We make pneumatic components for builders of small assembly machines. They need a pneumatic semi-rotary drive, sold as a module, that turns a gripper, flap or short arm between two end positions.

1. Swing: 180 degrees at most. A machine setter must be able to set both end positions by hand, for any swing down to zero, without opening anything that holds air.
2. Torque: 2 N m at 6 bar and 2.7 N m at 8 bar.
3. Speed: up to 1,080 degrees a second, or three full cycles a second. At that speed it stops a load of 5 kg cm² at either end without outside shock absorbers. Loads up to 3 kg may run slower.
4. Shaft load: 75 N across the shaft at the middle of its key, and 30 N along it, in any attitude.
5. Supply: filtered air at 2 to 8 bar, at -10 to 60 °C. No electricity.
6. Output: an 8 mm shaft with a 2 x 2 x 14 parallel key to DIN 6885, for hubs up to 20 mm long, and a 20 mm centring spigot round it.
7. Mounting: in a fork or window of a machine plate, on two screws 60 mm apart, either M5 from below or M4 from above. Two M5 air ports, 28 mm apart, face up.
8. Size and mass: within 85 mm along the shaft, 80 mm across and 65 mm high; under 400 g.
9. Volume and cost: 10,000 a year, at a factory cost of 40 euros or less. Tooling has to pay back within five years.
10. Assembly: one fitter at a bench, with hand tools and a small press. We have no labour for shimming or for matching parts.

# The design

**Half a turn from one pocket of air**

The brief fixes torque, swing and a small box, so I start with what turns the shaft. A rack and pinion is the usual rival. With a pinion of 6 mm radius, 2 N m at 6 bar needs 2,000 / (0.6 x 6) = 556 mm² of piston, a 27 mm bore, and half a turn takes 19 mm of stroke. Rack, pistons and end caps come to about 70 mm. But the swing must be settable down to zero, so each end screw has to reach in 9.4 mm and stand out as far when it is backed off. That makes 89 mm, and I have 80. Two vanes on one hub would double the torque, but their two dividers leave less than 180 degrees.

So it is one vane in a round chamber. Torque is pressure x width x (R² - r²) / 2. With a bore radius of 23, a hub radius of 7.5 and a width of 16 mm, 6 bar gives 0.6 x 16 x (529 - 56) / 2 = 2.27 N m. I allow 0.03 for the chamber's rounded corners, 0.18 for the greased lips and 0.06 for the bushes, which leaves 2.0. The friction figures are estimates. At 2 bar about 0.5 N m remains, so it should still start.

The vane is glass-filled nylon, moulded round a knurl and a flat on the shaft. That saves a joint and needs no matching. At 8 bar the blade's root carries 0.8 x 16 x 15.5² / 2 = 1,540 N mm, about 17 MPa in a section 6 mm thick. A nylon divider fills the top of the chamber, under the ports. Two 3 mm steel pins moulded into it enter both end walls and take its push of about 200 N. Each port feeds a pocket in the divider, which opens to the chamber through its flank.

**Stopping without breaking the vane**

If the vane hit the divider, the blow would land on nylon and the angle would be fixed. I put the stops outside the chamber, behind the rear wall, where a setter can reach them without touching a seal. The vane stays about 13 degrees clear of the divider at both ends, and about 6.5 with a fine screw backed off and its pad squeezed by a blow.

A sintered steel lever sits on a square at the shaft's rear. Each flank carries a nitrile pad, 8 x 11 x 3.5 mm, faced with a hard steel plate that meets a fine screw at 12.5 mm radius. Full torque at 8 bar presses with 2.7 / 0.0125 = 216 N. The load brings ½ x 0.0005 x 18.85² = 0.09 J. I estimate that the pad gives 0.9 mm at 650 N. It then stores ½ x 650 x 0.9 = 0.29 J, which covers the load's 0.09 J and the 0.19 J that the air adds on the way. So 650 N, or 8.1 N m, is the design blow for everything behind the pad.

The lever's square is 6.26 mm and sees 8,100 / (0.208 x 6.26³) = 159 MPa of shear, with bending on top. That calls for 42CrMo4 at 30 HRC. The flats run out in a 2.3 mm radius, and no groove lies between vane and lever.

The fine screws sit in two stop blocks on a slotted, toothed track ring. Plain friction clamping would depend on the setter's hand. Face teeth at 5 degrees don't. Their 30 degree flanks try to lift the block with about 265 N, against 2.5 kN from an M3 clamp screw. The fine screw moves 2.3 degrees a turn and has three turns, so it bridges a tooth. The ring is pressed on a 16 mm pilot of the housing, which takes the side force. Two lands in its rim grip a cast lug, which takes the torque. Its two screws only hold it down.

**Shaft, bushes and axial play**

The 75 N at the key becomes 118 N on the front bush, under 3 MPa. The blow is worse: 650 N at the lever puts about 940 N on the rear bush, 12 MPa on average over 8 x 9.5 mm and more at its edge, where the lining bears 60. At worst the front bush gets 294 N from the blow, 210 N from the air's push on the rotor and the load's 118 N, together about 620 N or 14 MPa. The same sum for the rear bush is about 1,170 N or 15 MPa. PTFE-lined bushes take this, and cost less than ball bearings. They are also only 10 mm across, which leaves room for the pilot round the rear one. Two acetal washers take thrust at the hub's ends. The 0.3 mm of end play is meant to absorb moulding scatter, so that nobody shims.

**Walls and seals**

Milling the body from bar would break the cost aim at 10,000 a year. Aluminium castings would be lighter, but 400 g leaves room for zinc, which casts thin walls closely and is kind to its dies. The housing's die opens square to the port face, and slides form the chamber and the rear boss. Milling is left to the bores, the joint, the threads and the track ring's seat. Impregnation then shuts any pores that milling opens.

The chamber is split 4 mm in front of its middle. An O-ring outside the bore would leave a leak path round vane and divider through the joint. Instead a moulded polyurethane ring comes flush with the bore and fills both lead-ins. The vane's nitrile seal is moulded on. The divider has a polyurethane frame, which stands rubbing on the glass-filled hub. An O-ring seals the shaft on each side, outboard of the hub.

**Building and setting it**

The fitter presses in dowels and rear bush, slides in the greased divider, then the rotor with its washers and O-rings, lays in the joint seal and closes the cover with four M4 screws. Each chamber is leak-tested at 8 bar before the stops go on. Track ring, lever, fine screws and hood follow at the rear. An outside 5/2 valve feeds the ports through two tubes; there are no cables.

To set a stop, the setter runs the lever to the other one, shuts off and vents the air, locks the valve, pulls off the black ring and cap as one piece, opens the clamp screw by 1¼ turns, lifts the block over the teeth and moves it. A 1.5 mm key then trims the fine screw from behind, and a locknut holds it.

**Against the brief**

1. Swing: met. Each stop moves through 105 degrees, so any swing from 0 to 180 can be set, with the chamber closed.
2. Torque: 2.0 and 2.7 N m by calculation; to be tested, since lip friction is estimated.
3. Speed and stopping: not shown yet. Three full cycles a second already average 1,080 degrees a second, so with starts and valve switching the load strikes faster and brings more than 0.09 J. At -10 °C the pads are also stiffer. The blow has to be worked out for both, then tested. A 3 kg disc of 24 kg cm² has to be throttled to 500 degrees a second.
4. Shaft loads: met. The bushes see at most 15 MPa on average, where the lining bears 60. The 30 N presses a thrust washer on about 20 mm² of wall with 1.5 MPa, where acetal bears about 10.
5. Supply: no electricity is needed. Leakage and starting at 2 bar and -10 °C are to be tested. For 60 °C, the strength of the nylon blade and the creep of the zinc under the cover screws have to be worked out.
6. Output: met. 21 mm of shaft stands free of the clip, and a steel collar gives the 20 mm spigot. Only 1.7 mm of its length is at full diameter, so it centres a part but can't steady it against tilting.
7. Mounting and ports: met. The plate keeps only about 1.5 mm between a 5.5 mm hole and the window, because the body is 51 mm wide there. An M5 screw parked in one ear has to come out first.
8. Size: met, at 74 x 72 x 58 mm. Mass: met. It is rated at 350 g, from a tally of the pieces. That leaves out the brake that unbalanced loads need; if it is built on, it has 11 mm of length and about 50 g to fit into, which is still to be checked.
9. Cost and payback of the tooling: not costed. Zinc castings, the moulded-on vane, sintered stop parts and plain bushes serve it, but before release parts and labour have to be priced against 40 euros, and the tooling against five years' sales.
10. Assembly: hand tools, a small press and a leak tester do. No step is meant to need a shim or a matched part, but the tolerances of hub, washers and chamber must first be summed against the end play and the lips' 0.2 mm squeeze.

Some weak spots stay open. The run-out of the shaft's square has an estimated margin of only 1.2 against fatigue. The track ring's slot end, with a stop moved the full 105 degrees, sees an estimated 225 MPa of about 270. Both need an endurance test, and more section if the blow comes out above 650 N. The pads also give 0.3 mm under full torque, about 1.4 degrees, so end positions shift with pressure and should be trimmed for working pressure.

Two dangers I don't accept. With the hood off and the air on, the lever can crush a finger against a stop with 216 N. So the drive may run only on a supply with two more valves ahead of the 5/2 valve. A lockable hand valve shuts off the air and vents the drive before the hood comes off. A slow-start valve lets the air back in, as throttled exhausts can't check the first swing after venting. Both are stock parts that work without electricity, and one pair serves a whole machine. The machine's builder fits them, so the instructions in the box demand them, and the label between the ports warns the setter to vent and lock off first. The setter reads the angle under pressure with the hood back on, and turns the screw with the air vented. Without air, the shaft turns freely between its stops, so an unbalanced flap or arm drops and can hit a hand. Such a load needs a brake that holds it without air; its size and cost have to be worked out. Until then the brief's flap and short arm are missed, unless they are balanced or swing about an upright shaft.

The brake isn't in the model that follows, and without it the drive can be released only for loads that can't drop. Of the warning label the model has only the recess; the fitter sticks it in last.

design.py (build123d, millimetres) builds the pieces and their assembly, and ends with product, the parts list, where each made piece names the folder of its shop programs. Its other words: bodies: what moves as one, the first standing still; joins: how the copies of a body hold; joints: a tree, each at 0 in the pose drawn; stops: copies that meet at the end of a range; order: each copy with the way it comes from, and how far; show: about six seconds of the product at work; stands: false if it is held, hung or bolted down; mounted: what a wall, door or bench holds; in_place: wound, tied or threaded where it sits; carries: the load of its use; yearly: how many are made in a year; spec: the ratings, loads, sizes and flows of such a product; drives: what moves each axis; tools: tool points with their payload. Part 1 of 2:

FILE: design.py
"""Pneumatic semi-rotary vane drive, size 16, 180 degrees, with two adjustable cushioned stops.

Pieces are drawn with z along the shaft toward the cap, y toward the port face and x across.
"""
import math

from build123d import *


# Housing
THICK = 20.5
HALF = THICK / 2
LENGTH = 72
PORT_FACE = 29  # above the axis
FOOT = 29  # below the axis
BODY_R = 25.25  # the flanks clear an M5 head or an M4 nut under the ears
EAR_UNDER = 17  # underside of the ears above the axis
EAR_END = 9.5
EAR_CUT = 6
EAR_BLEND = 4
CAST_DRAFT, CORE_DRAFT = 1, 2.2
MOUNT_PITCH = 60
MOUNT_BORE, MOUNT_BORE_DEPTH = 8.8, 6  # sinks the head of an M4, or of the parked M5
MOUNT_THREAD = 5  # the ears lie on a forked or windowed plate: M5 from below, or M4 through from above
PORT_PITCH = 28
PORT_THREAD, PORT_TAP_DRILL = 5, 4.2  # M5 pneumatic port
PORT_THREAD_DEPTH, PORT_DRILL_DEPTH = 6, 7.4
PORT_LAND, PORT_LAND_DEPTH = 7.6, 0.3
AIRWAY, AIRWAY_DEPTH = 2.5, 13
HOLDER_D, HOLDER_Z, HOLDER_DEPTH = 2.5, 8.2, 5
LABEL_ALONG, LABEL_ACROSS, LABEL_DEPTH = 17.5, 17, 0.7
MARK_D, MARK_X, MARK_Z, MARK_DEPTH = 5.6, 22, 6.5, 0.2  # ejector marks
LEAD_IN, THREAD_LEAD = 0.3, 0.2

# Chamber: 0.6 MPa x 16 x (23^2 - 7.5^2) / 2 = 2.27 N m, less 0.03 for its corners, 0.18 for the greased lips and 0.06 for the bushes
BORE_R = 23
WIDTH = 16
CORNER = 2.3
WALL = WIDTH / 2  # each end wall, from the middle of the housing
RIM_LEAD, RIM_ANGLE = 0.3, 30  # lead-in for the seals on both rims of the bore
SWIVEL = 180

# Joint between housing and cover: metal to metal, with a seal that comes right up to the bore, so that no way leads round vane or divider
JOINT = -4
REBATE_R, REBATE_DEPTH = 24.5, 0.8
JOINT_SEAL_R, JOINT_SEAL_TIP = 24.2, 0.1  # its flange is squeezed 20 %, and follows the cover as that lifts between the screws
COVER_GAP = 0.25
UPPER_SCREW, UPPER_LOBE = (20, 21.5), 5.25
LOWER_SCREW = (17.5, -24)
LOWER_LOBE = FOOT + LOWER_SCREW[1]
COVER_SCREWS = [(side * x, y) for x, y in (UPPER_SCREW, LOWER_SCREW) for side in (1, -1)]
COVER_THREAD, COVER_CLEAR = 4, 4.5
HEAD_BORE, HEAD_BORE_DEPTH = 7.6, 4.2
RELIEF_D, RELIEF_DEPTH = 6, 4  # cored behind each cover screw
POCKETS = [(23.9, 10), (23.9, 17), (18.8, 17)], [(4.3, 24.7), (10.8, 22.7), (10.8, 26.8), (4.3, 26.8)]
POCKET_FLOOR, POCKET_CORNER = 2.4, 0.9
DOWEL_D, DOWEL_LENGTH, DOWEL_IN = 2.5, 6, 3.5
DOWELS = [(22.4, 15), (-22.4, 15)]
DOWEL_PILOT, DOWEL_PRESS, DOWEL_PLAY = 2.35, 0.02, 0.03
DOWEL_REAMED, DOWEL_OUT, REAM_ROOM = 3.8, 3, 0.7  # depths in housing and cover, and drilled beyond
NOSE_R, NOSE_END, CONE_R = 13.5, -11.7, 24.5  # the cover thickens in a cone toward its middle

# Shaft, seals and bushes
SHAFT_D = 8
JOURNAL_D = SHAFT_D - 0.02  # ground; with its nickel it is g7 for the load's hub and f7 for the front bush
REAR_JOURNAL_D = SHAFT_D - 0.03  # low in f7, as the track ring's press fit closes the rear bush
SHAFT_TIP, SHAFT_END = -37.5, 33.9
SHAFT_CHAMFER = 0.5
CENTRE_HOLE = 2
KEY_W, KEY_LENGTH, KEYWAY_DEPTH, KEY_Z = 2, 14, 1.2, -28  # DIN 6885 A
KEYWAY_W = KEY_W - 0.02  # P9
KNURL_D, KNURL_HALF, KNURL_FLAT = 9.4, 5.3, 4.2  # the vane is moulded round this knurl and its flat
SQUARE, SQUARE_PLAY, SQUARE_ROOT, SQUARE_CORNER = 6.3, 0.04, 2.3, 0.6
CORD, GLAND_D, GLAND_DEPTH = 1.5, 10.5, 1.7  # the bush's end is the gland's back wall
BUSH_D, BUSH_PRESS, BUSH_PLAY, BUSH_LEAD = 10, 0.03, 0.03, 0.5
FLANGE_D, FLANGE_T = 15, 1
FRONT_BUSH, REAR_BUSH = 5.5, 9.5  # lengths with the flange
FRONT_FACE = -(WALL + GLAND_DEPTH + FRONT_BUSH - FLANGE_T)
REAR_FACE = WALL + GLAND_DEPTH + REAR_BUSH - FLANGE_T
COLLAR_D, COLLAR_EDGE = 20, 0.8  # centring spigot
NECK_D, COLLAR_PLAY = 14, 0.04  # the cover's boss inside the collar
SLIP_BORE = SHAFT_D + 0.2
CLIP_GROOVE, CLIP_D, CLIP_T = 7, 14, 0.9  # DIN 6799 7
END_CLIP_GROOVE, END_CLIP_D, END_CLIP_T = 4, 9, 0.7  # DIN 6799 4
CLIP_PLAY, END_PLAY = 0.05, 0.1  # in a groove, and behind each clip
FRONT_CLIP = FRONT_FACE - FLANGE_T - END_PLAY - CLIP_T - CLIP_PLAY

# Vane and divider
HUB_R = 7.5
BLADE_ROOT, BLADE_T, BLADE_BLEND = 6.2, 4, 1.5
DIVIDER_GAP = 0.2
VANE_GAP = 0.6  # round the blade, where its lip bulges
SEAL_W, SEAL_H, SQUEEZE = 2, 1.3, 0.2  # squeezed 13 %
LIP_TIP, LIP_ANGLE = 0.3, 30  # every sliding seal bears on a lip this narrow
HUB_HALF = WALL - SEAL_H
HUB_SEAL_R = 6.3
THRUST_D, THRUST_T = 12.2, 1.15  # the rotor centres itself on its lips, between these with end play
MOULD_DRAFT = 0.6
DIVIDER_ANGLE = 52  # each side of the ports' middle; the vane could turn 103 degrees each way
DIVIDER_WALL, DIVIDER_FLANK, DIVIDER_RIB = 2, 2.4, 4
FRAME_T, FRAME_GROOVE = 1.4, 1.5  # its lips leave room for the squeeze
INLET_W, INLET_END = 4, 2.5
OUTLET_R, OUTLET_W, OUTLET_END = 18.9, 3, -3
PIN_D, PIN_LENGTH, PIN_R, PIN_ANGLE, PIN_BOSS = 3, 20, 14, 39, 3.1  # two steel pins take the divider's 200 N into both walls
PIN_PLAY, PIN_HOLE_DEPTH = 0.04, 2.1

# Stop track
PAD_R, PAD_H = 18, 1.5
BOSS_R, PILOT_D, PILOT_PRESS = 9.5, 16, 0.03  # H7/r6: the track ring is pressed on this pilot, which takes the blows' side force
LUG_W, LUG_R = 16, 21
FLATS_W, FLATS_PRESS, FLATS_DEPTH = 15.2, 0.01, 3.7  # the lug's top is a key between two lands of the track ring, and takes the blows' torque
FLATS_LEAD, LAND_ROOT = 0.5, 0.4
TRACK_Z, TRACK_T = 16.5, 3.6
TRACK_R, TRACK_RELIEF = 21.1, 0.4  # relieved between the black ring's barbs, where that ring flattens as it springs
SKIRT_IN, SKIRT_R, SERRATIONS, SERRATION_DEPTH = 18.2, 20.2, 90, 0.3
TRACK_PLAY = 0.25
TRACK_SCREWS = [(0, 16.7), (0, -14.4)]
TRACK_THREAD, TRACK_THREAD_DEPTH, TRACK_TAP_DRILL, TRACK_DRILL_DEPTH = 3, 5.8, 2.5, 6.6  # 1.9 of wall stays over the chamber
TRACK_CLEAR, TRACK_HEAD, TRACK_SINK, TRACK_RECESS = 3.4, 6.72, 6.8, 0.6
POST_R, RIB_T = 3.1, 2
PEDESTAL_W, PEDESTAL_R, PEDESTAL_CORNER = 12, 17.4, 2  # it takes the lower screw, and is braced against the boss
PEDESTAL_CORE, PEDESTAL_CORE_W, PEDESTAL_CORE_AT = 7, 2.6, 10  # cored out between screw and boss
SLOT_R, SLOT_W, SLOT_CORNER = 14, 3.2, 1.2
SLOT_ROOT, SLOT_TIP = 2.4, 0.5  # outer and inner corner of a slot's lower end, where the blows bend the toothed rail
WEB_END, WEB_H = -48, 4  # a web under that end of the rail, from the pedestal to just short of the clamp nut's travel
TOOTH_PITCH, TEETH_FROM, TEETH_TO = 5, -70, 75  # face teeth that lock the stops, in degrees from +x and likewise from -x
TEETH_IN, TEETH_OUT, TOOTH_FLANK, TOOTH_PLAY = 16.1, 20.2, 30, 0.06
TOOTH_FOOT, TOOTH_H = 0.62, 0.35  # as shares of the pitch at each radius
TRACK_TOP = TRACK_Z + TRACK_T

# Stop lever and stops
# A stop takes 216 N at 8 bar. The load may bring 0.09 J to it, which makes a blow of 650 N: 5 kg cm2 at the full 1080 degrees a second,
# or a 3 kg disc of 24 kg cm2 with the exhausts throttled to 500 degrees a second.
STOP_R, BLOW = 12.5, 650
STOP_ANGLE = 15  # of each flank of the lever from its middle; a stop is drawn with that flank along +x
LEVER_Z, LEVER_T = 21.1, 11
LEVER_HUB, LEVER_REACH = 6.5, 16.8
END_CLIP = LEVER_Z + LEVER_T + END_PLAY
CUSHION_W, CUSHION_T, CUSHION_WEB = 8, 3.5, 1  # 88 mm2 behind each strike plate: 2.5 MPa and 0.3 mm at 8 bar, 7.4 MPa and 0.9 mm in a blow
STRIKE_T, STRIKE_CORNER = 1.21, 0.8
STRIKE_FACE = CUSHION_T + STRIKE_T
BLOCK_T, BLOCK_FRONT, BLOCK_IN, BLOCK_R, BLOCK_END = 9, 7.8, 9.4, 19.1, 69
BLOCK_BACK = math.sqrt(BLOCK_R ** 2 - STOP_R ** 2)  # where the key goes into the fine screw's hole
CLAMP_ANGLE = 53
CLAMP_THREAD, CLAMP_PITCH, CLAMP_LENGTH, CLAMP_CLEAR, WASHER_D, WASHER_T = 3, 0.5, 16, 3.2, 5.5, 0.45
CLAMP_OPEN = 450  # degrees of the clamp screw that let a stop lift out of the teeth
LIFT = CLAMP_PITCH * CLAMP_OPEN / 360
TONGUE_FROM, TONGUE_H, TONGUE_W, TONGUE_PLAY = 30, TRACK_T + 1.5, 3, 0.1
FINE_THREAD, FINE_PITCH, FINE_LENGTH, FINE_KEY, LOCKNUT_T = 3, 0.5, 8, 1.5, 1.5
FINE_OUT, FINE_IN = 1, 2  # turns of 2.3 degrees each, together more than one tooth
FINE_Z = LEVER_Z + LEVER_T / 2 - TRACK_TOP
NUT_ACROSS, NUT_ALONG, NUT_T = 7, 5, 3.5
STOP_TRAVEL, STOP_SPARE = 105, 2

# Black ring and cap
RING_R, RING_WALL, RING_DRAFT, RING_EDGE = 22.5, 1.2, 0.7, 0.4
RING_FRONT, RING_REAR, CAP_Z = 12.8, 24.4, 27.3
TAB_AT, TAB_ANGLE, TABS = 77, 37, 3  # angles from +x
INDEX_AT, INDEX_ANGLE, INDEX_ROUND = 118, 7, 0.7
SEATS_AT, SEAT_R, SEAT_W = (-12, 6, 24), 20.3, 1.2  # three ribs between each two tabs
BARB_AT, BARB_ANGLE, CATCH = 47, 16, 0.5
BARB_RAMP = 40  # from the axis: a hand pulls ring and cap off as one hood, with about 40 N
LIP_UNDER = 0.9  # ledge that holds the cap, below its rim
CAP_R, CAP_TAPER, CAP_SIDE = 22.8, 6, 5.6
CAP_EDGE_R, CAP_EDGE, CAP_H, CAP_WALL = 20.3, 7.1, 9.2, 1.6
SPIGOT_R, SPIGOT_WALL, SPIGOT_H = 20.5, 1, 2.6
GRIPS, GRIP_AT, GRIP_W, GRIP_START, GRIP_DEPTH = 12, 76, 7.2, 1.5, 1


def polar(r, angle):
    return r * math.cos(math.radians(angle)), r * math.sin(math.radians(angle))


def slope(angle):
    return math.tan(math.radians(angle))


PINS = [polar(PIN_R, 90 + side * PIN_ANGLE) for side in (1, -1)]
RIM_LENGTH = RIM_LEAD / slope(RIM_ANGLE)
BARB_Z = TRACK_Z - CATCH / slope(BARB_RAMP) - 0.05
CLAMP = polar(SLOT_R, CLAMP_ANGLE)
PORT_PLANE = Plane((0, PORT_FACE, 0), x_dir=(1, 0, 0), z_dir=(0, 1, 0))
PORTS = [(side * PORT_PITCH / 2, 0) for side in (1, -1)]
MOUNTS = [(side * MOUNT_PITCH / 2, 0) for side in (1, -1)]
HOLDERS = [(x, -HOLDER_Z) for x, _ in PORTS]
ON_BASE = (Align.CENTER, Align.CENTER, Align.MIN)


def section(*points):
    """Half of a round piece, from (radius, z) corners."""
    with BuildSketch(Plane.XZ) as half:
        Polygon(*points, align=None)
    return half.sketch


def sector(inner, outer, start, end):
    """Part of a ring, between two angles."""
    middle = (start + end) / 2
    with BuildSketch() as shape:
        with BuildLine():
            ThreePointArc(polar(inner, start), polar(inner, middle), polar(inner, end))
            ThreePointArc(polar(outer, start), polar(outer, middle), polar(outer, end))
            Line(polar(inner, start), polar(outer, start))
            Line(polar(inner, end), polar(outer, end))
        make_face()
    return shape.sketch


def drafted(shape, start, end, angle):
    """A sketch of the xy plane raised from z = start to end, narrowing by the draft angle."""
    base = Plane((0, 0, start), x_dir=(1, 0, 0), z_dir=(0, 0, math.copysign(1, end - start)))
    with BuildPart() as prism:
        extrude(shape.moved(Location((0, 0, start))), abs(end - start), dir=base.z_dir)
        draft([face for face in prism.faces() if abs(face.normal_at().Z) < 0.5], base, angle)
    return prism.part


def drafted_both(shape, half, angle):
    """The same to both sides of a parting at z = 0."""
    with BuildPart() as prism:
        add([drafted(shape, 0, way * half, angle) for way in (1, -1)])
    return prism.part


def chamber_section(grow=0.0, inner=0.0):
    """The chamber from the radius inner outward, about its middle, larger all round by grow."""
    with BuildSketch(Plane.XZ) as half:
        with Locations((inner, 0)):
            Rectangle(BORE_R + grow - inner, WIDTH + 2 * grow, align=(Align.MIN, Align.CENTER))
        fillet(half.vertices().group_by(Axis.X)[-1], CORNER + grow)
    return half.sketch


def rim_lead():
    """The housing's rebate for the joint seal, between the lead-ins of both rims."""
    floor, mouth, inside = JOINT + REBATE_DEPTH, BORE_R + RIM_LEAD, BORE_R - RIM_LEAD
    return section((inside, JOINT - 2 * RIM_LENGTH), (mouth, JOINT), (REBATE_R, JOINT), (REBATE_R, floor), (mouth, floor), (inside, floor + 2 * RIM_LENGTH))


def belly():
    """The outline below the axis that housing and cover share: a round wall and two feet."""
    x, y = LOWER_SCREW
    with BuildSketch() as shape:
        Circle(BODY_R)
        with Locations(Location((x, y), 90), Location((-x, y), 90)):
            Circle(LOWER_LOBE)
        lean = -y * slope(CAST_DRAFT)
        Polygon((x, y), (x + LOWER_LOBE, y), (x + LOWER_LOBE + lean, 0), (-x - LOWER_LOBE - lean, 0), (-x - LOWER_LOBE, y), (-x, y), (0, y / 2), align=None)
        fillet([v for v in shape.vertices() if v.Y < -1 and abs(math.hypot(v.X, v.Y) - BODY_R) < 1e-3 and abs(v.X) > 1], 3)
        split(bisect_by=Plane.XZ, keep=Keep.TOP)
    return shape.sketch


def cover_crown(grow=0.0, bottom=0.0):
    """The cover's outline above the axis, where it tucks in between the ears and under the port face."""
    with BuildSketch() as shape:
        with Locations((0, bottom)):
            Rectangle(2 * (BODY_R + grow), UPPER_SCREW[1] + UPPER_LOBE + grow - bottom, align=(Align.CENTER, Align.MIN))
        fillet(shape.vertices().group_by(Axis.Y)[-1], UPPER_LOBE + grow)
    return shape.sketch


def ear_corners():
    """What is cut from the four corners of the port face."""
    with BuildSketch(PORT_PLANE) as waste:
        with BuildSketch(mode=Mode.PRIVATE) as plan:
            end, shoulder = LENGTH / 2, LENGTH / 2 - EAR_CUT
            tip = EAR_END / 2 - (HALF - EAR_END / 2) / EAR_CUT
            Polygon((shoulder, -HALF), (end + 1, -tip), (end + 1, tip), (shoulder, HALF), (-shoulder, HALF), (-end - 1, tip), (-end - 1, -tip), (-shoulder, -HALF), align=None)
            fillet([v for v in plan.vertices() if abs(v.X) < end], EAR_BLEND)
        Rectangle(LENGTH + 2, THICK)
        add(plan.sketch, mode=Mode.SUBTRACT)
    return waste.sketch


def pedestal():
    with BuildSketch() as shape:
        Rectangle(PEDESTAL_W, PAD_R, align=(Align.CENTER, Align.MAX))
        Circle(PEDESTAL_R, mode=Mode.INTERSECT)
        fillet(shape.vertices().group_by(Axis.Y)[0], PEDESTAL_CORNER)
    return shape.sketch


def track_seat():
    """Bearing boss, screw post, rib, pedestal and the lug that keys the track ring."""
    with BuildSketch() as shape:
        add(sector(PAD_R + 0.3, LUG_R, 45, 135))
        Rectangle(LUG_W, 2 * LUG_R + 2, mode=Mode.INTERSECT)
        Circle(BOSS_R)
        with Locations(TRACK_SCREWS[0]):
            Circle(POST_R)
        Rectangle(RIB_T, TRACK_SCREWS[0][1], align=(Align.CENTER, Align.MIN))
        add(pedestal())
        with Locations(TRACK_SCREWS[0]):
            Rectangle(2 * POST_R, LUG_R - TRACK_SCREWS[0][1] - 1, align=(Align.CENTER, Align.MIN))
        fillet([v for v in shape.vertices() if abs(v.X) == LUG_W / 2 or v.Y > PAD_R - 1], 0.5)
        with Locations((0, -PEDESTAL_CORE_AT)):
            SlotOverall(PEDESTAL_CORE, PEDESTAL_CORE_W, mode=Mode.SUBTRACT)
    return shape.sketch


def lug_flats():
    """What is milled from both flanks of the lug, with a lead-in at the top."""
    flat, foot = (FLATS_W + FLATS_PRESS) / 2, TRACK_Z - FLATS_DEPTH
    with BuildSketch(Plane.XZ.offset(-LUG_R)) as waste:
        Polygon((flat, foot), (LUG_W / 2, foot), (LUG_W / 2, TRACK_Z), (flat - FLATS_LEAD, TRACK_Z), (flat, TRACK_Z - FLATS_LEAD), align=None)
        mirror(about=Plane.YZ)
    return waste.sketch


def corner_pockets():
    """Cored from the rear, beside and between the ports, to keep the walls even."""
    with BuildSketch() as pockets:
        for corners in POCKETS:
            Polygon(*corners, align=None)
        fillet(pockets.vertices(), POCKET_CORNER)
        mirror(about=Plane.YZ)
    return pockets.sketch


def bush_seat(face):
    """From a chamber wall out to the boss's face: the O-ring's counterbore, then the seat of the bush."""
    r, seat, end = GLAND_D / 2, BUSH_D / 2, abs(face)
    steps = ((0, WALL), (r + LEAD_IN, WALL), (r, WALL + LEAD_IN / slope(RIM_ANGLE)), (r, WALL + GLAND_DEPTH), (seat, WALL + GLAND_DEPTH),
             (seat, end - BUSH_LEAD), (seat + BUSH_LEAD, end), (0, end))
    return section(*[(radius, math.copysign(z, face)) for radius, z in steps])


def drilled(*steps, point=True):
    """A hole down from z = 0 through (diameter, depth) corners, that ends in a drill's point."""
    d, depth = steps[-1]
    with BuildPart() as hole:
        revolve(section((0, 0), *[(w / 2, -z) for w, z in steps], (0, -depth - point * d / 2 / slope(59))), Axis.Z)
    return hole.part


def tapped(d, top=0.0):
    """The chamfered mouth of a thread, as corners for drilled."""
    return (d + 2 * THREAD_LEAD, top), (d, top + THREAD_LEAD)


def make_housing():
    with BuildPart() as housing:
        # body, ears and port face
        with BuildSketch():
            add(belly())
            side, end = BODY_R + COVER_GAP, LENGTH / 2
            top = end - (PORT_FACE - EAR_UNDER) * slope(CAST_DRAFT)
            right = [(BODY_R, 0), (side, EAR_UNDER), (end, EAR_UNDER), (top, PORT_FACE)]
            Polygon(*right, *[(-x, y) for x, y in reversed(right)], align=None)
        extrude(amount=HALF, both=True)
        extrude(ear_corners(), PORT_FACE - EAR_UNDER, dir=(0, -1, 0), mode=Mode.SUBTRACT)
        extrude(cover_crown(COVER_GAP, -FOOT - 1).moved(Location((0, 0, JOINT))), HALF + JOINT, dir=(0, 0, -1), mode=Mode.SUBTRACT)
        add([drafted(face, HALF, POCKET_FLOOR, CORE_DRAFT) for face in corner_pockets().faces()], mode=Mode.SUBTRACT)

        # seat of the track ring
        with BuildSketch(Plane.XY.offset(HALF)):
            Circle(PAD_R)
        extrude(amount=PAD_H, taper=3)
        add(drafted(track_seat(), HALF, TRACK_Z, CORE_DRAFT))
        roots = housing.edges().filter_by_position(Axis.Z, HALF + PAD_H - 0.01, HALF + PAD_H + 0.01)
        fillet([e for e in roots if abs(math.hypot(*tuple(e @ 0.5)[:2]) - BOSS_R) < 0.1 or (-PEDESTAL_R < (e @ 0.5).Y < 0 and abs((e @ 0.5).X) < PEDESTAL_W / 2)], 0.4)
        extrude(lug_flats(), LUG_R - BOSS_R, dir=(0, -1, 0), mode=Mode.SUBTRACT)
        r = (PILOT_D + PILOT_PRESS) / 2
        revolve(section((0, TRACK_Z), (r, TRACK_Z), (r, REAR_FACE - LEAD_IN), (r - LEAD_IN, REAR_FACE), (0, REAR_FACE)), Axis.Z)
        with Locations(*[(x, y, TRACK_Z) for x, y in TRACK_SCREWS]):
            add(drilled(*tapped(TRACK_THREAD), (TRACK_THREAD, TRACK_THREAD_DEPTH), (TRACK_TAP_DRILL, TRACK_THREAD_DEPTH), (TRACK_TAP_DRILL, TRACK_DRILL_DEPTH), point=False), mode=Mode.SUBTRACT)

        # chamber, seat of the rear bush and holes for the divider's pins
        revolve(chamber_section(), Axis.Z, mode=Mode.SUBTRACT)
        revolve(rim_lead(), Axis.Z, mode=Mode.SUBTRACT)
        revolve(bush_seat(REAR_FACE), Axis.Z, mode=Mode.SUBTRACT)
        with Locations(*[(x, y, WALL) for x, y in PINS]):
            Cylinder((PIN_D + PIN_PLAY) / 2, PIN_HOLE_DEPTH, align=ON_BASE, mode=Mode.SUBTRACT)

        # cover screws and dowels
        with Locations(*[(x, y, HALF) for x, y in COVER_SCREWS]):
            add(drilled((RELIEF_D, 0), (RELIEF_D - 0.4, RELIEF_DEPTH), point=False), mode=Mode.SUBTRACT)
        joint_face = Plane((0, 0, JOINT), z_dir=(0, 0, -1), x_dir=(-1, 0, 0))
        with Locations(joint_face):
            with Locations(*COVER_SCREWS):
                add(drilled(*tapped(COVER_THREAD), (COVER_THREAD, HALF - JOINT)), mode=Mode.SUBTRACT)
            with Locations(*DOWELS):
                add(drilled((DOWEL_D + 2 * LEAD_IN, 0), (DOWEL_D - DOWEL_PRESS, LEAD_IN), (DOWEL_D - DOWEL_PRESS, DOWEL_REAMED),
                            (DOWEL_PILOT, DOWEL_REAMED), (DOWEL_PILOT, DOWEL_REAMED + REAM_ROOM)), mode=Mode.SUBTRACT)

        # port face: label recess, ejector marks, mounting holes, M5 ports and holder holes
        with BuildSketch(mode=Mode.PRIVATE) as label:
            RectangleRounded(LABEL_ACROSS, LABEL_ALONG, 0.4)
        with Locations(PORT_PLANE):
            add(drafted(label.sketch, 0, -LABEL_DEPTH, 10), mode=Mode.SUBTRACT)
        with BuildSketch(PORT_PLANE):
            with GridLocations(2 * MARK_X, 2 * MARK_Z, 2, 2):
                Circle(MARK_D / 2)
        extrude(amount=-MARK_DEPTH, mode=Mode.SUBTRACT)
        with Locations(PORT_PLANE):
            with Locations(*MOUNTS):
                mouth = MOUNT_BORE + 2 * MOUNT_BORE_DEPTH * slope(CORE_DRAFT)
                add(drilled((mouth, 0), (MOUNT_BORE, MOUNT_BORE_DEPTH), *tapped(MOUNT_THREAD, MOUNT_BORE_DEPTH), (MOUNT_THREAD, PORT_FACE - EAR_UNDER)), mode=Mode.SUBTRACT)
            with Locations(*PORTS):
                add(drilled((PORT_LAND, 0), (PORT_LAND, PORT_LAND_DEPTH), *tapped(PORT_THREAD, PORT_LAND_DEPTH), (PORT_THREAD, PORT_THREAD_DEPTH),
                            (PORT_TAP_DRILL, PORT_THREAD_DEPTH), (PORT_TAP_DRILL, PORT_DRILL_DEPTH)), mode=Mode.SUBTRACT)
                Hole(AIRWAY / 2, AIRWAY_DEPTH)
            with Locations(*HOLDERS):
                add(drilled((HOLDER_D + 2 * LEAD_IN, 0), (HOLDER_D, LEAD_IN), (HOLDER_D, HOLDER_DEPTH)), mode=Mode.SUBTRACT)
    return housing.part


def cover_outline():
    with BuildSketch() as shape:
        add(belly())
        add(cover_crown())
    return shape.sketch


def make_cover():
    """z as in the housing."""
    with BuildPart() as cover:
        add(drafted(cover_outline(), JOINT, -HALF, 1.5))
        r = NECK_D / 2
        revolve(section((0, -HALF), (CONE_R, -HALF), (NOSE_R, NOSE_END), (r, NOSE_END), (r, FRONT_FACE + LEAD_IN), (r - LEAD_IN, FRONT_FACE), (0, FRONT_FACE)), Axis.Z)

        # the front of the chamber, seat of the front bush and holes for the divider's pins
        revolve(chamber_section(), Axis.Z, mode=Mode.SUBTRACT)
        revolve(rim_lead(), Axis.Z, mode=Mode.SUBTRACT)
        revolve(bush_seat(FRONT_FACE), Axis.Z, mode=Mode.SUBTRACT)
        with Locations(*[(x, y, -WALL) for x, y in PINS]):
            Hole((PIN_D + PIN_PLAY) / 2, PIN_HOLE_DEPTH)

        # screw and dowel holes
        with Locations(Plane((0, 0, -HALF), z_dir=(0, 0, -1), x_dir=(-1, 0, 0))):
            with Locations(*COVER_SCREWS):
                add(drilled((HEAD_BORE + 0.4, 0), (HEAD_BORE, HEAD_BORE_DEPTH), (COVER_CLEAR, HEAD_BORE_DEPTH), (COVER_CLEAR + 0.2, HALF + JOINT)), mode=Mode.SUBTRACT)
        with Locations(*[(x, y, JOINT) for x, y in DOWELS]):
            d = DOWEL_D + DOWEL_PLAY
            add(drilled((d + 2 * LEAD_IN, 0), (d, LEAD_IN), (d, DOWEL_OUT), (DOWEL_PILOT, DOWEL_OUT), (DOWEL_PILOT, DOWEL_OUT + REAM_ROOM)), mode=Mode.SUBTRACT)
    return cover.part


def make_collar():
    """A steel centring ring on the cover's boss, from its outer face; it carries none of the shaft's load."""
    r, bore, length = COLLAR_D / 2, (NECK_D + COLLAR_PLAY) / 2, NOSE_END - FRONT_FACE
    with BuildPart() as collar:
        revolve(section((bore, 0), (r - COLLAR_EDGE, 0), (r, COLLAR_EDGE), (r, length), (bore, length)), Axis.Z)
    return collar.part


SHAFT_GROOVES = [(CLIP_GROOVE, FRONT_CLIP, CLIP_T + CLIP_PLAY), (END_CLIP_GROOVE, END_CLIP, END_CLIP_T + CLIP_PLAY)]


def make_shaft():
    """z as in the housing. No groove lies between vane and lever, where the blows pass."""
    r, rear, c, centre, knurl = JOURNAL_D / 2, REAR_JOURNAL_D / 2, SHAFT_CHAMFER, CENTRE_HOLE / 2, KNURL_D / 2
    with BuildPart() as shaft:
        revolve(section((0, SHAFT_TIP + centre), (centre, SHAFT_TIP), (r - c, SHAFT_TIP), (r, SHAFT_TIP + c),
                        (r, -KNURL_HALF), (knurl - LEAD_IN, -KNURL_HALF), (knurl, LEAD_IN - KNURL_HALF), (knurl, KNURL_HALF - LEAD_IN), (knurl - LEAD_IN, KNURL_HALF), (rear, KNURL_HALF),
                        (rear, SHAFT_END - c), (rear - c, SHAFT_END), (centre, SHAFT_END), (0, SHAFT_END - centre)), Axis.Z)
        for d, z, w in SHAFT_GROOVES:
            revolve(section((d / 2, z), (knurl, z), (knurl, z + w), (d / 2, z + w)), Axis.Z, mode=Mode.SUBTRACT)

        # square for the lever, whose flats run out in a radius
        with BuildSketch(mode=Mode.PRIVATE) as flat:
            with Locations(((SQUARE - SQUARE_PLAY) / 2, LEVER_Z - SQUARE_ROOT)):
                RectangleRounded(SHAFT_D, 2 * LEVER_T, SQUARE_ROOT, align=(Align.MIN, Align.MIN))
        cut = extrude(flat.sketch.rotate(Axis.X, 90), SHAFT_D, both=True, mode=Mode.PRIVATE)
        with PolarLocations(0, 4):
            add(cut, mode=Mode.SUBTRACT)

        # keyway and the knurl's flat, both on the blade's side
        with BuildSketch(Plane.XZ.offset(SHAFT_D / 2)):
            with Locations((0, KEY_Z)):
                SlotOverall(KEY_LENGTH, KEYWAY_W, rotation=90)
        extrude(amount=-KEYWAY_DEPTH, mode=Mode.SUBTRACT)
        with Locations((0, -KNURL_FLAT, 0)):
            Box(KNURL_D, 1, WIDTH, align=(Align.CENTER, Align.MAX, Align.CENTER), mode=Mode.SUBTRACT)
    return shaft.part


def vane_outline():
    """Hub and blade at their rear end, from where they have draft one way."""
    with BuildSketch() as shape:
        Circle(HUB_R)
        right = [(BLADE_ROOT / 2, 0), (BLADE_ROOT / 2, 1 - HUB_R), (BLADE_T / 2, -BORE_R)]
        Polygon(*[(-x, y) for x, y in right], *reversed(right), align=None)
        fillet([v for v in shape.vertices() if -HUB_R < v.Y < -1], BLADE_BLEND)
        offset(amount=WALL * slope(MOULD_DRAFT), kind=Kind.INTERSECTION)
    return shape.sketch


def make_vane():
    """Moulded onto the shaft, with the blade toward -y; the mould holds the shaft by its square, which clocks blade, lever and key.
    No parting line crosses the hub, on which the divider's seal runs."""
    with BuildPart() as vane:
        add(drafted(vane_outline(), WALL, -WALL, MOULD_DRAFT))
        revolve(seal_room(-VANE_GAP), Axis.Z, mode=Mode.INTERSECT)
        with Locations((0, 0, HUB_HALF), Location((0, 0, -HUB_HALF), (180, 0, 0))):
            Cylinder(HUB_R + WALL * slope(MOULD_DRAFT), SEAL_H, align=ON_BASE, mode=Mode.SUBTRACT)
        add(edge_groove(-90, SEAL_W), mode=Mode.SUBTRACT)
        add(make_shaft(), mode=Mode.SUBTRACT)
    return vane.part


def seal_room(grow, inner=0.0):
    """The chamber's section for a moulded piece: its rim has draft both ways from the middle."""
    r, half = BORE_R + grow, WIDTH / 2 + grow
    with BuildSketch(Plane.XZ) as shape:
        lean = half * slope(MOULD_DRAFT)
        Polygon((inner, -half), (r - lean, -half), (r, 0), (r - lean, half), (inner, half), align=None)
        fillet(shape.vertices().group_by(Axis.X)[1], CORNER + grow)
    return shape.sketch


def edge_groove(angle, width):
    """The seal's groove round the end faces and the rim of a blade that points along angle."""
    with BuildPart() as groove:
        with BuildSketch(mode=Mode.PRIVATE) as strip:
            with Locations((HUB_R - 1, 0)):
                Rectangle(BORE_R, width, align=(Align.MIN, Align.CENTER))
        add(drafted_both(strip.sketch, WIDTH / 2, -MOULD_DRAFT))
        extrude(seal_room(-SEAL_H), SEAL_W, both=True, mode=Mode.SUBTRACT)
    return groove.part.rotate(Axis.Z, angle)


def lipped(width, inner, inner_lip):
    """A plate of the chamber's section that tapers from width to a lip at its edge; drawn unsqueezed."""
    rise = (width - LIP_TIP) / 2 / slope(LIP_ANGLE)
    foot, tip = chamber_section(SQUEEZE - rise, inner + inner_lip * rise), chamber_section(SQUEEZE, inner)
    with BuildPart() as plate:
        loft([shape.moved(Location((0, y / 2, 0))) for shape, y in ((foot, -width), (tip, -LIP_TIP), (tip, LIP_TIP), (foot, width))], ruled=True)
    return plate.part


def make_vane_seal():
    """Moulded onto the vane: a lip round the blade and a lipped ring on each end of the hub."""
    top = WALL + SQUEEZE
    with BuildPart() as seal:
        add(lipped(SEAL_W - 0.4, HUB_R - LIP_TIP / 2, False).rotate(Axis.Z, -90))
        extrude(seal_room(-SEAL_H).rotate(Axis.Z, -90), SEAL_W, both=True, mode=Mode.SUBTRACT)
        with BuildPart(mode=Mode.PRIVATE) as root:
            add(edge_groove(-90, SEAL_W))
            revolve(seal_room(-VANE_GAP), Axis.Z, mode=Mode.INTERSECT)
        add(root.part)
        for way in (1, -1):
            corners = (HUB_SEAL_R, HUB_HALF), (HUB_R + way * HUB_HALF * slope(MOULD_DRAFT), HUB_HALF), (HUB_R, top), (HUB_R - LIP_TIP, top), (HUB_SEAL_R, HUB_HALF + LIP_TIP)
            revolve(section(*[(r, way * z) for r, z in corners]), Axis.Z)
    return seal.part


def divider_inlet(side):
    """The notch in the divider's rim under a port."""
    angle = math.degrees(math.acos(side * PORT_PITCH / 2 / BORE_R)) + 2 * side
    with BuildSketch() as notch:
        with Locations(polar(BORE_R - DIVIDER_GAP - DIVIDER_WALL / 2, angle)):
            Rectangle(2 * DIVIDER_WALL, INLET_W, rotation=angle)
    return drafted(notch.sketch, INLET_END, -WIDTH / 2, -MOULD_DRAFT)


def make_divider():
    """Each port feeds a pocket, which opens to the chamber through a notch in the flank."""
    inner, outer = HUB_R + DIVIDER_GAP, BORE_R - DIVIDER_GAP
    flank = 90 - DIVIDER_ANGLE
    with BuildPart() as divider:
        with BuildSketch(mode=Mode.PRIVATE) as outline:
            add(sector(inner, BORE_R + 1, flank, 180 - flank))
            with BuildSketch(mode=Mode.PRIVATE) as pocket:
                add(sector(inner + DIVIDER_WALL, outer - DIVIDER_WALL, flank, 90))
                Rectangle(DIVIDER_RIB, 2 * BORE_R, mode=Mode.SUBTRACT)
                Rectangle(2 * BORE_R, 2 * DIVIDER_FLANK, rotation=flank, mode=Mode.SUBTRACT)
                with Locations(Location(polar(PIN_R - PIN_BOSS, 90 - PIN_ANGLE), 90 - PIN_ANGLE)):
                    SlotCenterToCenter(2 * PIN_BOSS, 2 * PIN_BOSS, mode=Mode.SUBTRACT)
                fillet(pocket.vertices(), 0.6)
            add([pocket.sketch, pocket.sketch.mirror(Plane.YZ)], mode=Mode.SUBTRACT)
        add(drafted_both(outline.sketch, WIDTH / 2, MOULD_DRAFT))
        revolve(seal_room(-DIVIDER_GAP), Axis.Z, mode=Mode.INTERSECT)

        # groove of the frame seal
        add(edge_groove(90, FRAME_GROOVE), mode=Mode.SUBTRACT)
        with BuildSketch(mode=Mode.PRIVATE) as slot:
            Rectangle(FRAME_GROOVE, 2 * (HUB_R + SEAL_H))
        add(drafted_both(slot.sketch, WIDTH / 2, -MOULD_DRAFT), mode=Mode.SUBTRACT)

        # inlets under the ports, outlets in the flanks
        for side in (1, -1):
            add(divider_inlet(side), mode=Mode.SUBTRACT)
            with BuildSketch(mode=Mode.PRIVATE) as outlet:
                with Locations(polar(OUTLET_R, 90 - side * (DIVIDER_ANGLE - 4))):
                    Rectangle(OUTLET_W, 2 * DIVIDER_FLANK, rotation=90 - side * (DIVIDER_ANGLE - 4))
            add(drafted(outlet.sketch, OUTLET_END, -WIDTH / 2, -MOULD_DRAFT), mode=Mode.SUBTRACT)

        # the pins are moulded in
        with Locations(*PINS):
            Cylinder(PIN_D / 2, WIDTH, mode=Mode.SUBTRACT)
    return divider.part


def make_divider_seal():
    """A polyurethane frame with a lip all round, which bears the glass-filled hub and doesn't cling to the vane's nitrile; x along the radius, z along the shaft."""
    with BuildPart() as seal:
        add(lipped(FRAME_T, HUB_R - SQUEEZE - HUB_HALF * slope(MOULD_DRAFT) / 2, True))
        extrude(seal_room(-SEAL_H, HUB_R + SEAL_H), FRAME_T, both=True, mode=Mode.SUBTRACT)
    return seal.part


def make_joint_seal():
    """A polyurethane ring, about its middle: the flange lies in the rebate, and the head fills both lead-ins flush with the bore; drawn unsqueezed."""
    flange = (REBATE_DEPTH + SQUEEZE) / 2
    head = flange + (RIM_LEAD - JOINT_SEAL_TIP) / slope(RIM_ANGLE)
    side = [(BORE_R, head), (BORE_R + JOINT_SEAL_TIP, head), (BORE_R + RIM_LEAD, flange), (JOINT_SEAL_R, flange)]
    with BuildPart() as seal:
        revolve(section(*side, *[(r, -z) for r, z in reversed(side)]), Axis.Z)
    return seal.part


def make_thrust_washer():
    """It takes the shaft's thrust from hub to wall, and keeps the shaft's O-ring in its counterbore."""
    with BuildPart() as washer:
        Cylinder(THRUST_D / 2, THRUST_T, align=ON_BASE)
        Hole(SLIP_BORE / 2)
    return washer.part


def lever_outline():
    """A hub and a wedge toward -y, joined by a blended neck."""
    neck = 2 * polar(STOP_R - CUSHION_W / 2, STOP_ANGLE)[1]
    with BuildSketch() as shape:
        Circle(LEVER_HUB)
        Rectangle(neck, STOP_R, align=(Align.CENTER, Align.MAX))
        add(sector(LEVER_HUB / 2, LEVER_REACH, -90 - STOP_ANGLE, -90 + STOP_ANGLE))
        fillet([v for v in shape.vertices() if -LEVER_HUB < v.Y < -1], 2)
    return shape.sketch


def make_stop_lever():
    with BuildPart() as lever:
        extrude(lever_outline(), LEVER_T, dir=(0, 0, 1))
        with BuildSketch():
            RectangleRounded(SQUARE, SQUARE, SQUARE_CORNER)
        extrude(amount=LEVER_T, mode=Mode.SUBTRACT)
    return lever.part


def make_cushion():
    """Two pads and the web between them, bonded to the lever's flanks and to the strike plates in one pressing."""
    with BuildPart() as cushion:
        with BuildSketch():
            with Locations(Location((0, 0), STOP_ANGLE - 90) * Location((STOP_R, 0))):
                Rectangle(CUSHION_W, CUSHION_T, align=(Align.CENTER, Align.MIN))
            add(sector(LEVER_REACH - CUSHION_WEB, LEVER_REACH + CUSHION_WEB, -90, STOP_ANGLE - 87))
            mirror(about=Plane.YZ)
            add(lever_outline(), mode=Mode.SUBTRACT)
        extrude(amount=LEVER_T, dir=(0, 0, 1))
    return cushion.part


def make_strike_plate():
    """Hard strip that spreads the fine screw's tip over the whole pad."""
    with BuildPart() as plate:
        with BuildSketch():
            RectangleRounded(CUSHION_W, LEVER_T, STRIKE_CORNER)
        extrude(amount=STRIKE_T)
    return plate.part


def strike_place(side):
    """Where a strike plate lies on the cushion."""
    return Location((0, 0, LEVER_T / 2), (0, 0, side * (STOP_ANGLE - 90))) * Location((side * STOP_R, CUSHION_T, 0), (-90, 0, 0))


def face_teeth(angles, play=0.0):
    """Radial teeth that hang below z = 0 and grow with the radius; they bear on their flanks, and play comes off their tips and ends."""
    lean = slope(TOOTH_FLANK)
    with BuildPart() as tooth:
        with BuildSketch(Plane.XZ):
            inner, outer = TEETH_IN + 3 * play, TEETH_OUT - 3 * play
            low, high = [r * math.radians(TOOTH_PITCH) * TOOTH_H - play for r in (inner, outer)]
            Polygon((inner, 0), (inner + low * lean, -low), (outer - high * lean, -high), (outer, 0), align=None)
        extrude(amount=TRACK_T, both=True)
        for side in (1, -1):
            split(bisect_by=Plane((0, 0, 0), z_dir=Vector(0, -side, lean).rotate(Axis.Z, side * TOOTH_PITCH * TOOTH_FOOT / 2)))
    return [tooth.part.rotate(Axis.Z, angle) for angle in angles]


def track_grooves():
    angles = range(TEETH_FROM, TEETH_TO + 1, TOOTH_PITCH)
    return [groove.moved(Location((0, 0, TRACK_T))) for groove in face_teeth([*angles, *[180 - angle for angle in angles]])]


def track_slots():
    """Each slot ends at the clamp screw one way and at the stop's tongue the other."""
    start = STOP_ANGLE + TONGUE_FROM - STOP_TRAVEL
    end = STOP_ANGLE + CLAMP_ANGLE + STOP_SPARE + math.degrees(math.asin(CLAMP_THREAD / 2 / SLOT_R))
    with BuildSketch() as slots:
        add(sector(SLOT_R - SLOT_W / 2, SLOT_R + SLOT_W / 2, start, end))
        fillet(slots.vertices().sort_by(Axis.Y)[2:], SLOT_CORNER)
        for side, radius in ((1, SLOT_ROOT), (-1, SLOT_TIP)):
            fillet(slots.vertices().sort_by_distance(polar(SLOT_R + side * SLOT_W / 2, start))[0], radius)
        mirror(about=Plane.YZ)
    return slots.sketch


def track_skirt():
    """The serrated wall that the nuts run behind; its gap is opened out to take the housing's lug."""
    with BuildSketch() as skirt:
        Polygon(*[polar(SKIRT_R - SERRATION_DEPTH * (k % 2), 90 + k * 180 / SERRATIONS) for k in range(2 * SERRATIONS)], align=None)
        Circle(SKIRT_IN, mode=Mode.SUBTRACT)
        Rectangle(FLATS_W - 2 * LAND_ROOT, 2 * SKIRT_R, align=(Align.CENTER, Align.MIN), mode=Mode.SUBTRACT)
    return skirt.sketch


def track_webs():
    """They tie the root of each toothed rail to the skirt, on both sides of the housing's pedestal."""
    with BuildSketch() as webs:
        add(sector(SLOT_R + SLOT_W / 2, SKIRT_IN, -90, WEB_END))
        Rectangle(PEDESTAL_W + 2 * TRACK_PLAY, 2 * SKIRT_R, mode=Mode.SUBTRACT)
        fillet(webs.vertices().sort_by_distance((0, 0))[:2], LAND_ROOT)
        mirror(about=Plane.YZ)
    return webs.sketch


def track_outline():
    with BuildSketch() as shape:
        Circle(TRACK_R - TRACK_RELIEF)
        with PolarLocations(0, TABS, BARB_AT):
            add(sector(SKIRT_IN, TRACK_R, -1.5 * BARB_ANGLE, 1.5 * BARB_ANGLE))
        with Locations((0, -TRACK_R)):
            Rectangle(SEAT_W + 0.3, 2 * (TRACK_R - SEAT_R + TRACK_PLAY), mode=Mode.SUBTRACT)
    return shape.sketch


SKIRT_H = TRACK_Z - HALF - TRACK_PLAY
SKIRT_GAP, LAND_H = LUG_W + 2 * TRACK_PLAY, FLATS_DEPTH - TRACK_PLAY


def make_track_ring():
    """The underside of the slotted plate is z = 0. Its bore grips the housing's pilot and its lands the lug, so the screws only hold it down."""
    with BuildPart() as track:
        extrude(track_outline(), TRACK_T, dir=(0, 0, 1))
        extrude(track_skirt(), SKIRT_H, dir=(0, 0, -1))
        extrude(track_webs(), WEB_H, dir=(0, 0, -1))

        # the skirt's gap: two lands on the lug's flats, and clear of its cast foot
        with BuildSketch(Plane.XZ):
            RectangleRounded(FLATS_W, SKIRT_H, LAND_ROOT, align=(Align.CENTER, Align.MAX))
            with Locations((0, -LAND_H)):
                RectangleRounded(SKIRT_GAP, SKIRT_H, LAND_ROOT, align=(Align.CENTER, Align.MAX))
        extrude(amount=-SKIRT_R, mode=Mode.SUBTRACT)

        # slots, teeth, bore and screw holes
        extrude(track_slots(), TRACK_T, dir=(0, 0, 1), mode=Mode.SUBTRACT)
        add(track_grooves(), mode=Mode.SUBTRACT)
        r = PILOT_D / 2
        revolve(section((0, 0), (r + LEAD_IN, 0), (r, LEAD_IN), (r, TRACK_T), (0, TRACK_T)), Axis.Z, mode=Mode.SUBTRACT)
        with Locations((0, 0, TRACK_T - TRACK_RECESS)):
            with Locations(*TRACK_SCREWS):
                Cylinder(TRACK_SINK / 2, TRACK_RECESS, align=ON_BASE, mode=Mode.SUBTRACT)
                CounterSinkHole(TRACK_CLEAR / 2, TRACK_SINK / 2, TRACK_T - TRACK_RECESS, 90)
    return track.part


def block_outline():
    """It stands on both sides of the slot; a notch lets a track screw by."""
    with BuildSketch() as shape:
        add(sector(BLOCK_IN, BLOCK_R, 0, BLOCK_END))
        with Locations((0, BLOCK_FRONT)):
            Rectangle(BLOCK_R, BLOCK_R, align=(Align.MIN, Align.MIN), mode=Mode.INTERSECT)
        with Locations(polar(TRACK_SCREWS[0][1], 90 - STOP_ANGLE)):
            Circle(TRACK_SINK / 2 + 0.1, mode=Mode.SUBTRACT)
        fillet([v for v in shape.vertices() if math.hypot(v.X, v.Y) > BLOCK_R - 0.1 or v.X < BLOCK_IN], 0.5)
    return shape.sketch


def block_tongue():
    """It fills the slot's width and guides the loosened stop; below the slot it drives the nut and keeps it from turning."""
    with BuildSketch() as shape:
        add(sector(SLOT_R - TONGUE_W / 2, SLOT_R + TONGUE_W / 2, TONGUE_FROM, CLAMP_ANGLE))
        with Locations(CLAMP):
            Rectangle(3 * TONGUE_W, NUT_ALONG + 2 * TONGUE_PLAY, rotation=CLAMP_ANGLE, mode=Mode.SUBTRACT)
        for side, radius in ((1, SLOT_ROOT), (-1, SLOT_TIP)):
            fillet(shape.vertices().sort_by_distance(polar(SLOT_R + side * TONGUE_W / 2, TONGUE_FROM))[0], radius - TONGUE_PLAY)
        fillet(shape.vertices().sort_by_distance(CLAMP)[:2], 0.4)
    return shape.sketch


def block_teeth():
    with BuildPart() as teeth:
        add(face_teeth(range(5 * TOOTH_PITCH, TEETH_TO - STOP_ANGLE + 1, TOOTH_PITCH), TOOTH_PLAY))
        extrude(block_outline(), 1, dir=(0, 0, -1), mode=Mode.INTERSECT)
    return teeth.part


def make_stop_block_a():
    """About the shaft's axis, with the fine screw along y; its toothed foot is z = 0."""
    with BuildPart() as block:
        extrude(block_outline(), BLOCK_T, dir=(0, 0, 1))
        add(block_teeth())
        extrude(block_tongue(), TONGUE_H, dir=(0, 0, -1))
        with Locations((*CLAMP, BLOCK_T)):
            Hole(CLAMP_CLEAR / 2)
        with Locations(Plane((STOP_R, BLOCK_FRONT, FINE_Z), z_dir=(0, -1, 0))):
            Hole(FINE_THREAD / 2, BLOCK_R - BLOCK_FRONT)
    return block.part


def make_stop_block_b():
    with BuildPart() as block:
        add(make_stop_block_a().mirror(Plane.YZ))
    return block.part


def make_clamp_nut():
    """It bridges the slot from below."""
    with BuildPart() as nut:
        Box(NUT_ACROSS, NUT_ALONG, NUT_T, align=ON_BASE)
        Hole(CLAMP_THREAD / 2)
    return nut.part


def ring_bore(z):
    """The black ring's inside radius at z of the housing."""
    return RING_R - RING_WALL - (z - RING_FRONT) * slope(RING_DRAFT)


def barb_reliefs():
    """Shallow flutes that let the mould draw off the barbs' ramps."""
    inner, outer = TRACK_R - CATCH, ring_bore(BARB_Z) + 0.05
    ramp = BARB_Z + (outer - inner) / slope(BARB_RAMP)
    flute = section((inner, BARB_Z), (outer, ramp), (outer + (CAP_Z - ramp) * slope(RING_DRAFT), CAP_Z), (inner - 0.3, CAP_Z))
    with BuildPart() as flutes:
        for k in range(TABS):
            revolve(flute.rotate(Axis.Z, BARB_AT - BARB_ANGLE / 2 + k * 360 / TABS), Axis.Z, BARB_ANGLE)
    return flutes.part

def make_black_ring():
    """Snaps over the track ring and carries the cap on three tabs; z as in the housing."""
    with BuildPart() as ring:
        front, rear = ring_bore(RING_FRONT), ring_bore(CAP_Z)
        revolve(section((front + LEAD_IN, RING_FRONT), (RING_R - RING_EDGE, RING_FRONT), (RING_R, RING_FRONT + RING_EDGE), (rear + RING_WALL, CAP_Z), (rear, CAP_Z),
                        (ring_bore(RING_FRONT + LEAD_IN), RING_FRONT + LEAD_IN)), Axis.Z)

        # windows between the tabs and the index post
        with BuildSketch(Plane.XY.offset(RING_REAR)):
            Circle(RING_R + 1)
            for k in range(TABS):
                at = TAB_AT + k * 360 / TABS
                add(sector(1, RING_R + 2, at - TAB_ANGLE / 2, at + TAB_ANGLE / 2), mode=Mode.SUBTRACT)
            add(sector(1, RING_R + 2, INDEX_AT - INDEX_ANGLE / 2, INDEX_AT + INDEX_ANGLE / 2), mode=Mode.SUBTRACT)
        extrude(amount=CAP_Z - RING_REAR, mode=Mode.SUBTRACT)
        post = Vector(*polar(RING_R, INDEX_AT), (RING_REAR + CAP_Z) / 2)
        upright = [e for e in ring.edges() if abs(e.center().Z - post.Z) < 0.1 and math.hypot(e.center().X, e.center().Y) > RING_R - RING_WALL / 2]
        fillet(ShapeList(upright).sort_by_distance(post)[:2], INDEX_ROUND)

        # lips for the cap, barbs and seats for the track ring
        wall, lip, barb = front + 0.3, SPIGOT_R + 0.1, TRACK_R - CATCH
        lip_section = section((wall, CAP_Z - LIP_UNDER), (wall, CAP_Z), (lip + 0.3, CAP_Z), (lip, CAP_Z - 0.5), (lip, CAP_Z - LIP_UNDER))
        barb_section = section((wall, BARB_Z - 2.4), (wall, TRACK_Z + 1), (barb, TRACK_Z + 1), (barb, BARB_Z - 0.5))
        for k in range(TABS):
            turn = k * 360 / TABS
            revolve(lip_section.rotate(Axis.Z, TAB_AT - TAB_ANGLE / 2 + turn), Axis.Z, TAB_ANGLE)
            revolve(barb_section.rotate(Axis.Z, BARB_AT - BARB_ANGLE / 2 + turn), Axis.Z, BARB_ANGLE)
        add(barb_reliefs(), mode=Mode.SUBTRACT)
        with BuildSketch(mode=Mode.PRIVATE) as rib:
            with Locations((SEAT_R, 0)):
                Rectangle(wall - SEAT_R + 0.2, SEAT_W, align=(Align.MIN, Align.CENTER))
        for angle in SEATS_AT:
            with PolarLocations(0, TABS, angle):
                add(drafted(rib.sketch, RING_REAR, TRACK_TOP, MOULD_DRAFT))
        with PolarLocations(0, 1, -90):
            add(drafted(rib.sketch, RING_REAR, TRACK_Z, MOULD_DRAFT))
    return ring.part


def cap_crown(inset, start):
    """The cap's outside from the height start upward, smaller by inset."""
    with BuildSketch(Plane.XZ) as half:
        with BuildLine():
            side = CAP_R - inset - CAP_SIDE * slope(CAP_TAPER + 2 * inset)
            edge = (CAP_EDGE_R - inset, CAP_EDGE)
            Polyline((0, CAP_H), (0, start), (CAP_R - inset, start), (side, CAP_SIDE), edge)
            TangentArc((0, CAP_H), edge, tangent=(1, 0))
        make_face()
        fillet(half.vertices().filter_by(lambda v: abs(v.Y - CAP_SIDE) < 1e-3), 1.5)
    return half.sketch


def make_cap():
    """Its rim is z = 0."""
    bore, bead = SPIGOT_R - SPIGOT_WALL, SPIGOT_R + 0.1 + CATCH
    with BuildPart() as cap:
        revolve(cap_crown(0, 0), Axis.Z)

        # grip recesses
        with BuildPart(mode=Mode.PRIVATE) as grip:
            with BuildSketch(Plane.YZ.offset(CAP_EDGE_R - 2)) as outline:
                flare = CAP_H * slope(2)
                Polygon((-GRIP_W / 2, GRIP_START), (GRIP_W / 2, GRIP_START), (GRIP_W / 2 + flare, CAP_H + 1), (-GRIP_W / 2 - flare, CAP_H + 1), align=None)
                fillet(outline.vertices().group_by(Axis.Y)[0], 1.2)
            extrude(amount=CAP_R - CAP_EDGE_R + 3)
            revolve(cap_crown(GRIP_DEPTH, 0).moved(Location((0, 0, 0.2))), Axis.Z, mode=Mode.SUBTRACT)
        with PolarLocations(0, GRIPS, GRIP_AT):
            add(grip.part, mode=Mode.SUBTRACT)

        # spigot with its snap bead, and the hollow
        ledge = -LIP_UNDER - 0.05
        revolve(section((0, 0), (0, -SPIGOT_H), (SPIGOT_R, -SPIGOT_H), (bead, ledge - 0.4), (bead, ledge), (SPIGOT_R, ledge), (SPIGOT_R, 0)), Axis.Z)
        with BuildSketch(Plane.XZ) as hollow:
            with BuildLine():
                corner = (bore - CAP_H * slope(1), CAP_EDGE - CAP_WALL)
                Polyline((0, CAP_H - CAP_WALL), (0, -SPIGOT_H), (bore, -SPIGOT_H), corner)
                TangentArc((0, CAP_H - CAP_WALL), corner, tangent=(1, 0))
            make_face()
            fillet(hollow.vertices().sort_by_distance((*corner, 0))[0], 1)
        revolve(axis=Axis.Z, mode=Mode.SUBTRACT)
    return cap.part


# Bought parts

def shank(d, length):
    return section((0, 0), (0, -length), (0.38 * d, -length), (d / 2, 0.12 * d - length), (d / 2, 0))


def socket_screw(d, length, head, key):
    """ISO 4762."""
    with BuildPart() as screw:
        Cylinder(head / 2, d, align=ON_BASE)
        chamfer(screw.edges().sort_by(Axis.Z)[-1], d / 10)
        revolve(shank(d, length), Axis.Z)
        with BuildSketch(Plane.XY.offset(d)):
            RegularPolygon(key / 2, 6, major_radius=False)
        extrude(amount=-0.55 * d, mode=Mode.SUBTRACT)
    return screw.part


def make_cover_screw():
    return socket_screw(COVER_THREAD, 12, 7, 3)


def make_clamp_screw():
    return socket_screw(CLAMP_THREAD, CLAMP_LENGTH, 5.5, 2.5)


def make_mounting_screw():
    """It ends flush with the ear's underside."""
    return socket_screw(MOUNT_THREAD, 6, 8.5, 4)


def make_track_screw():
    """ISO 10642 M3 x 8, from the top of its head."""
    with BuildPart() as screw:
        revolve(shank(TRACK_THREAD, 8), Axis.Z)
        revolve(section((0, 0), (0, -TRACK_HEAD / 2), (TRACK_HEAD / 2, 0)), Axis.Z)
        with BuildSketch():
            RegularPolygon(1, 6, major_radius=False)
        extrude(amount=-1.3, mode=Mode.SUBTRACT)
    return screw.part


def make_fine_screw():
    """ISO 4026 with a flat point, from its socket end."""
    with BuildPart() as screw:
        revolve(shank(FINE_THREAD, FINE_LENGTH), Axis.Z)
        with BuildSketch():
            RegularPolygon(FINE_KEY / 2, 6, major_radius=False)
        extrude(amount=-2, mode=Mode.SUBTRACT)
    return screw.part


def make_locknut():
    """ISO 4035 M3, 5.5 across flats."""
    with BuildPart() as nut:
        with BuildSketch():
            RegularPolygon(2.75, 6, major_radius=False)
        extrude(amount=LOCKNUT_T)
        revolve(section((0, 0), (2.7, 0), (3.3, 0.35), (3.3, LOCKNUT_T - 0.35), (2.7, LOCKNUT_T), (0, LOCKNUT_T)), Axis.Z, mode=Mode.INTERSECT)
        Hole(FINE_THREAD / 2)
    return nut.part


def make_clamp_washer():
    """Serrated safety washer, as pressed flat."""
    with BuildPart() as washer:
        Cylinder(WASHER_D / 2, WASHER_T, align=ON_BASE)
        Hole(CLAMP_CLEAR / 2)
    return washer.part


def dowel_pin(d, length):
    """ISO 2338."""
    with BuildPart() as pin:
        Cylinder(d / 2, length, align=ON_BASE)
        chamfer(pin.edges().filter_by(GeomType.CIRCLE), LEAD_IN)
    return pin.part


def make_dowel():
    return dowel_pin(DOWEL_D, DOWEL_LENGTH)


def make_divider_pin():
    return dowel_pin(PIN_D, PIN_LENGTH)


def make_key():
    with BuildPart() as key:
        with BuildSketch():
            SlotOverall(KEY_LENGTH, KEY_W, rotation=90)
        extrude(amount=KEY_W)
    return key.part


def e_clip(groove, outside, thickness):
    """DIN 6799, open toward -x."""
    with BuildPart() as clip:
        with BuildSketch():
            Circle(outside / 2)
            Circle(groove / 2, mode=Mode.SUBTRACT)
            Polygon((0, 0.42 * groove), (-groove / 2, 0.42 * groove), (-outside / 2, 0.3 * groove),
                    (-outside / 2, -0.3 * groove), (-groove / 2, -0.42 * groove), (0, -0.42 * groove), align=None, mode=Mode.SUBTRACT)
            for side in (1, -1):
                add(sector(groove / 2 - 0.1, 0.64 * groove, side * 60 - 35, side * 60 + 35), mode=Mode.SUBTRACT)
        extrude(amount=thickness)
    return clip.part


def make_shaft_clip():
    return e_clip(CLIP_GROOVE, CLIP_D, CLIP_T)


def make_lever_clip():
    return e_clip(END_CLIP_GROOVE, END_CLIP_D, END_CLIP_T)


def flanged_bush(length):
    """Steel-backed and lined with PTFE; z = 0 is under the flange."""
    bore, r, end = (SHAFT_D + BUSH_PLAY) / 2, (BUSH_D + BUSH_PRESS) / 2, FLANGE_T - length
    with BuildPart() as bush:
        revolve(section((bore, end + 0.1), (bore + 0.1, end), (r - 0.15, end), (r, end + 0.4), (r, 0), (FLANGE_D / 2, 0), (FLANGE_D / 2, FLANGE_T),
                        (bore + BUSH_LEAD, FLANGE_T), (bore, FLANGE_T - BUSH_LEAD)), Axis.Z)
    return bush.part


def make_front_bush():
    return flanged_bush(FRONT_BUSH)


def make_rear_bush():
    return flanged_bush(REAR_BUSH)


def make_shaft_o_ring():
    with BuildPart() as ring:
        Torus((SHAFT_D + CORD) / 2, CORD / 2)
    return ring.part


def at(z, x=0.0, y=0.0, turn=0.0, flip=False):
    """A place on the drive, which lies on its feet with the shaft along x; flip turns a piece to face the output."""
    axis = Location(Plane((0, 0, FOOT), x_dir=(0, 1, 0), z_dir=(1, 0, 0)))
    return axis * Location((x, y, z), (0, 0, turn)) * Location((0, 0, 0), (180 * flip, 0, 0))


def at_stop(side, z, x=0.0, y=0.0, turn=0.0):
    """A place on stop A (side 1) or on its mirror image, stop B; z from the track's top."""
    return at(TRACK_TOP, turn=side * STOP_ANGLE) * Location((side * x, y, z), (0, 0, side * turn))


if __name__ == "__main__":
    cover_screw, clamp_screw, track_screw = make_cover_screw(), make_clamp_screw(), make_track_screw()
    fine_screw, locknut, clamp_nut, clamp_washer = make_fine_screw(), make_locknut(), make_clamp_nut(), make_clamp_washer()
    dowel, divider_pin, strike_plate = make_dowel(), make_divider_pin(), make_strike_plate()
    shaft_o_ring, thrust_washer = make_shaft_o_ring(), make_thrust_washer()
    sides = (1, -1)
    toward_lever, toward_ports = Location((0, 0, 0), (90, 0, 0)), Location((0, 0, 0), (-90, 0, 0))
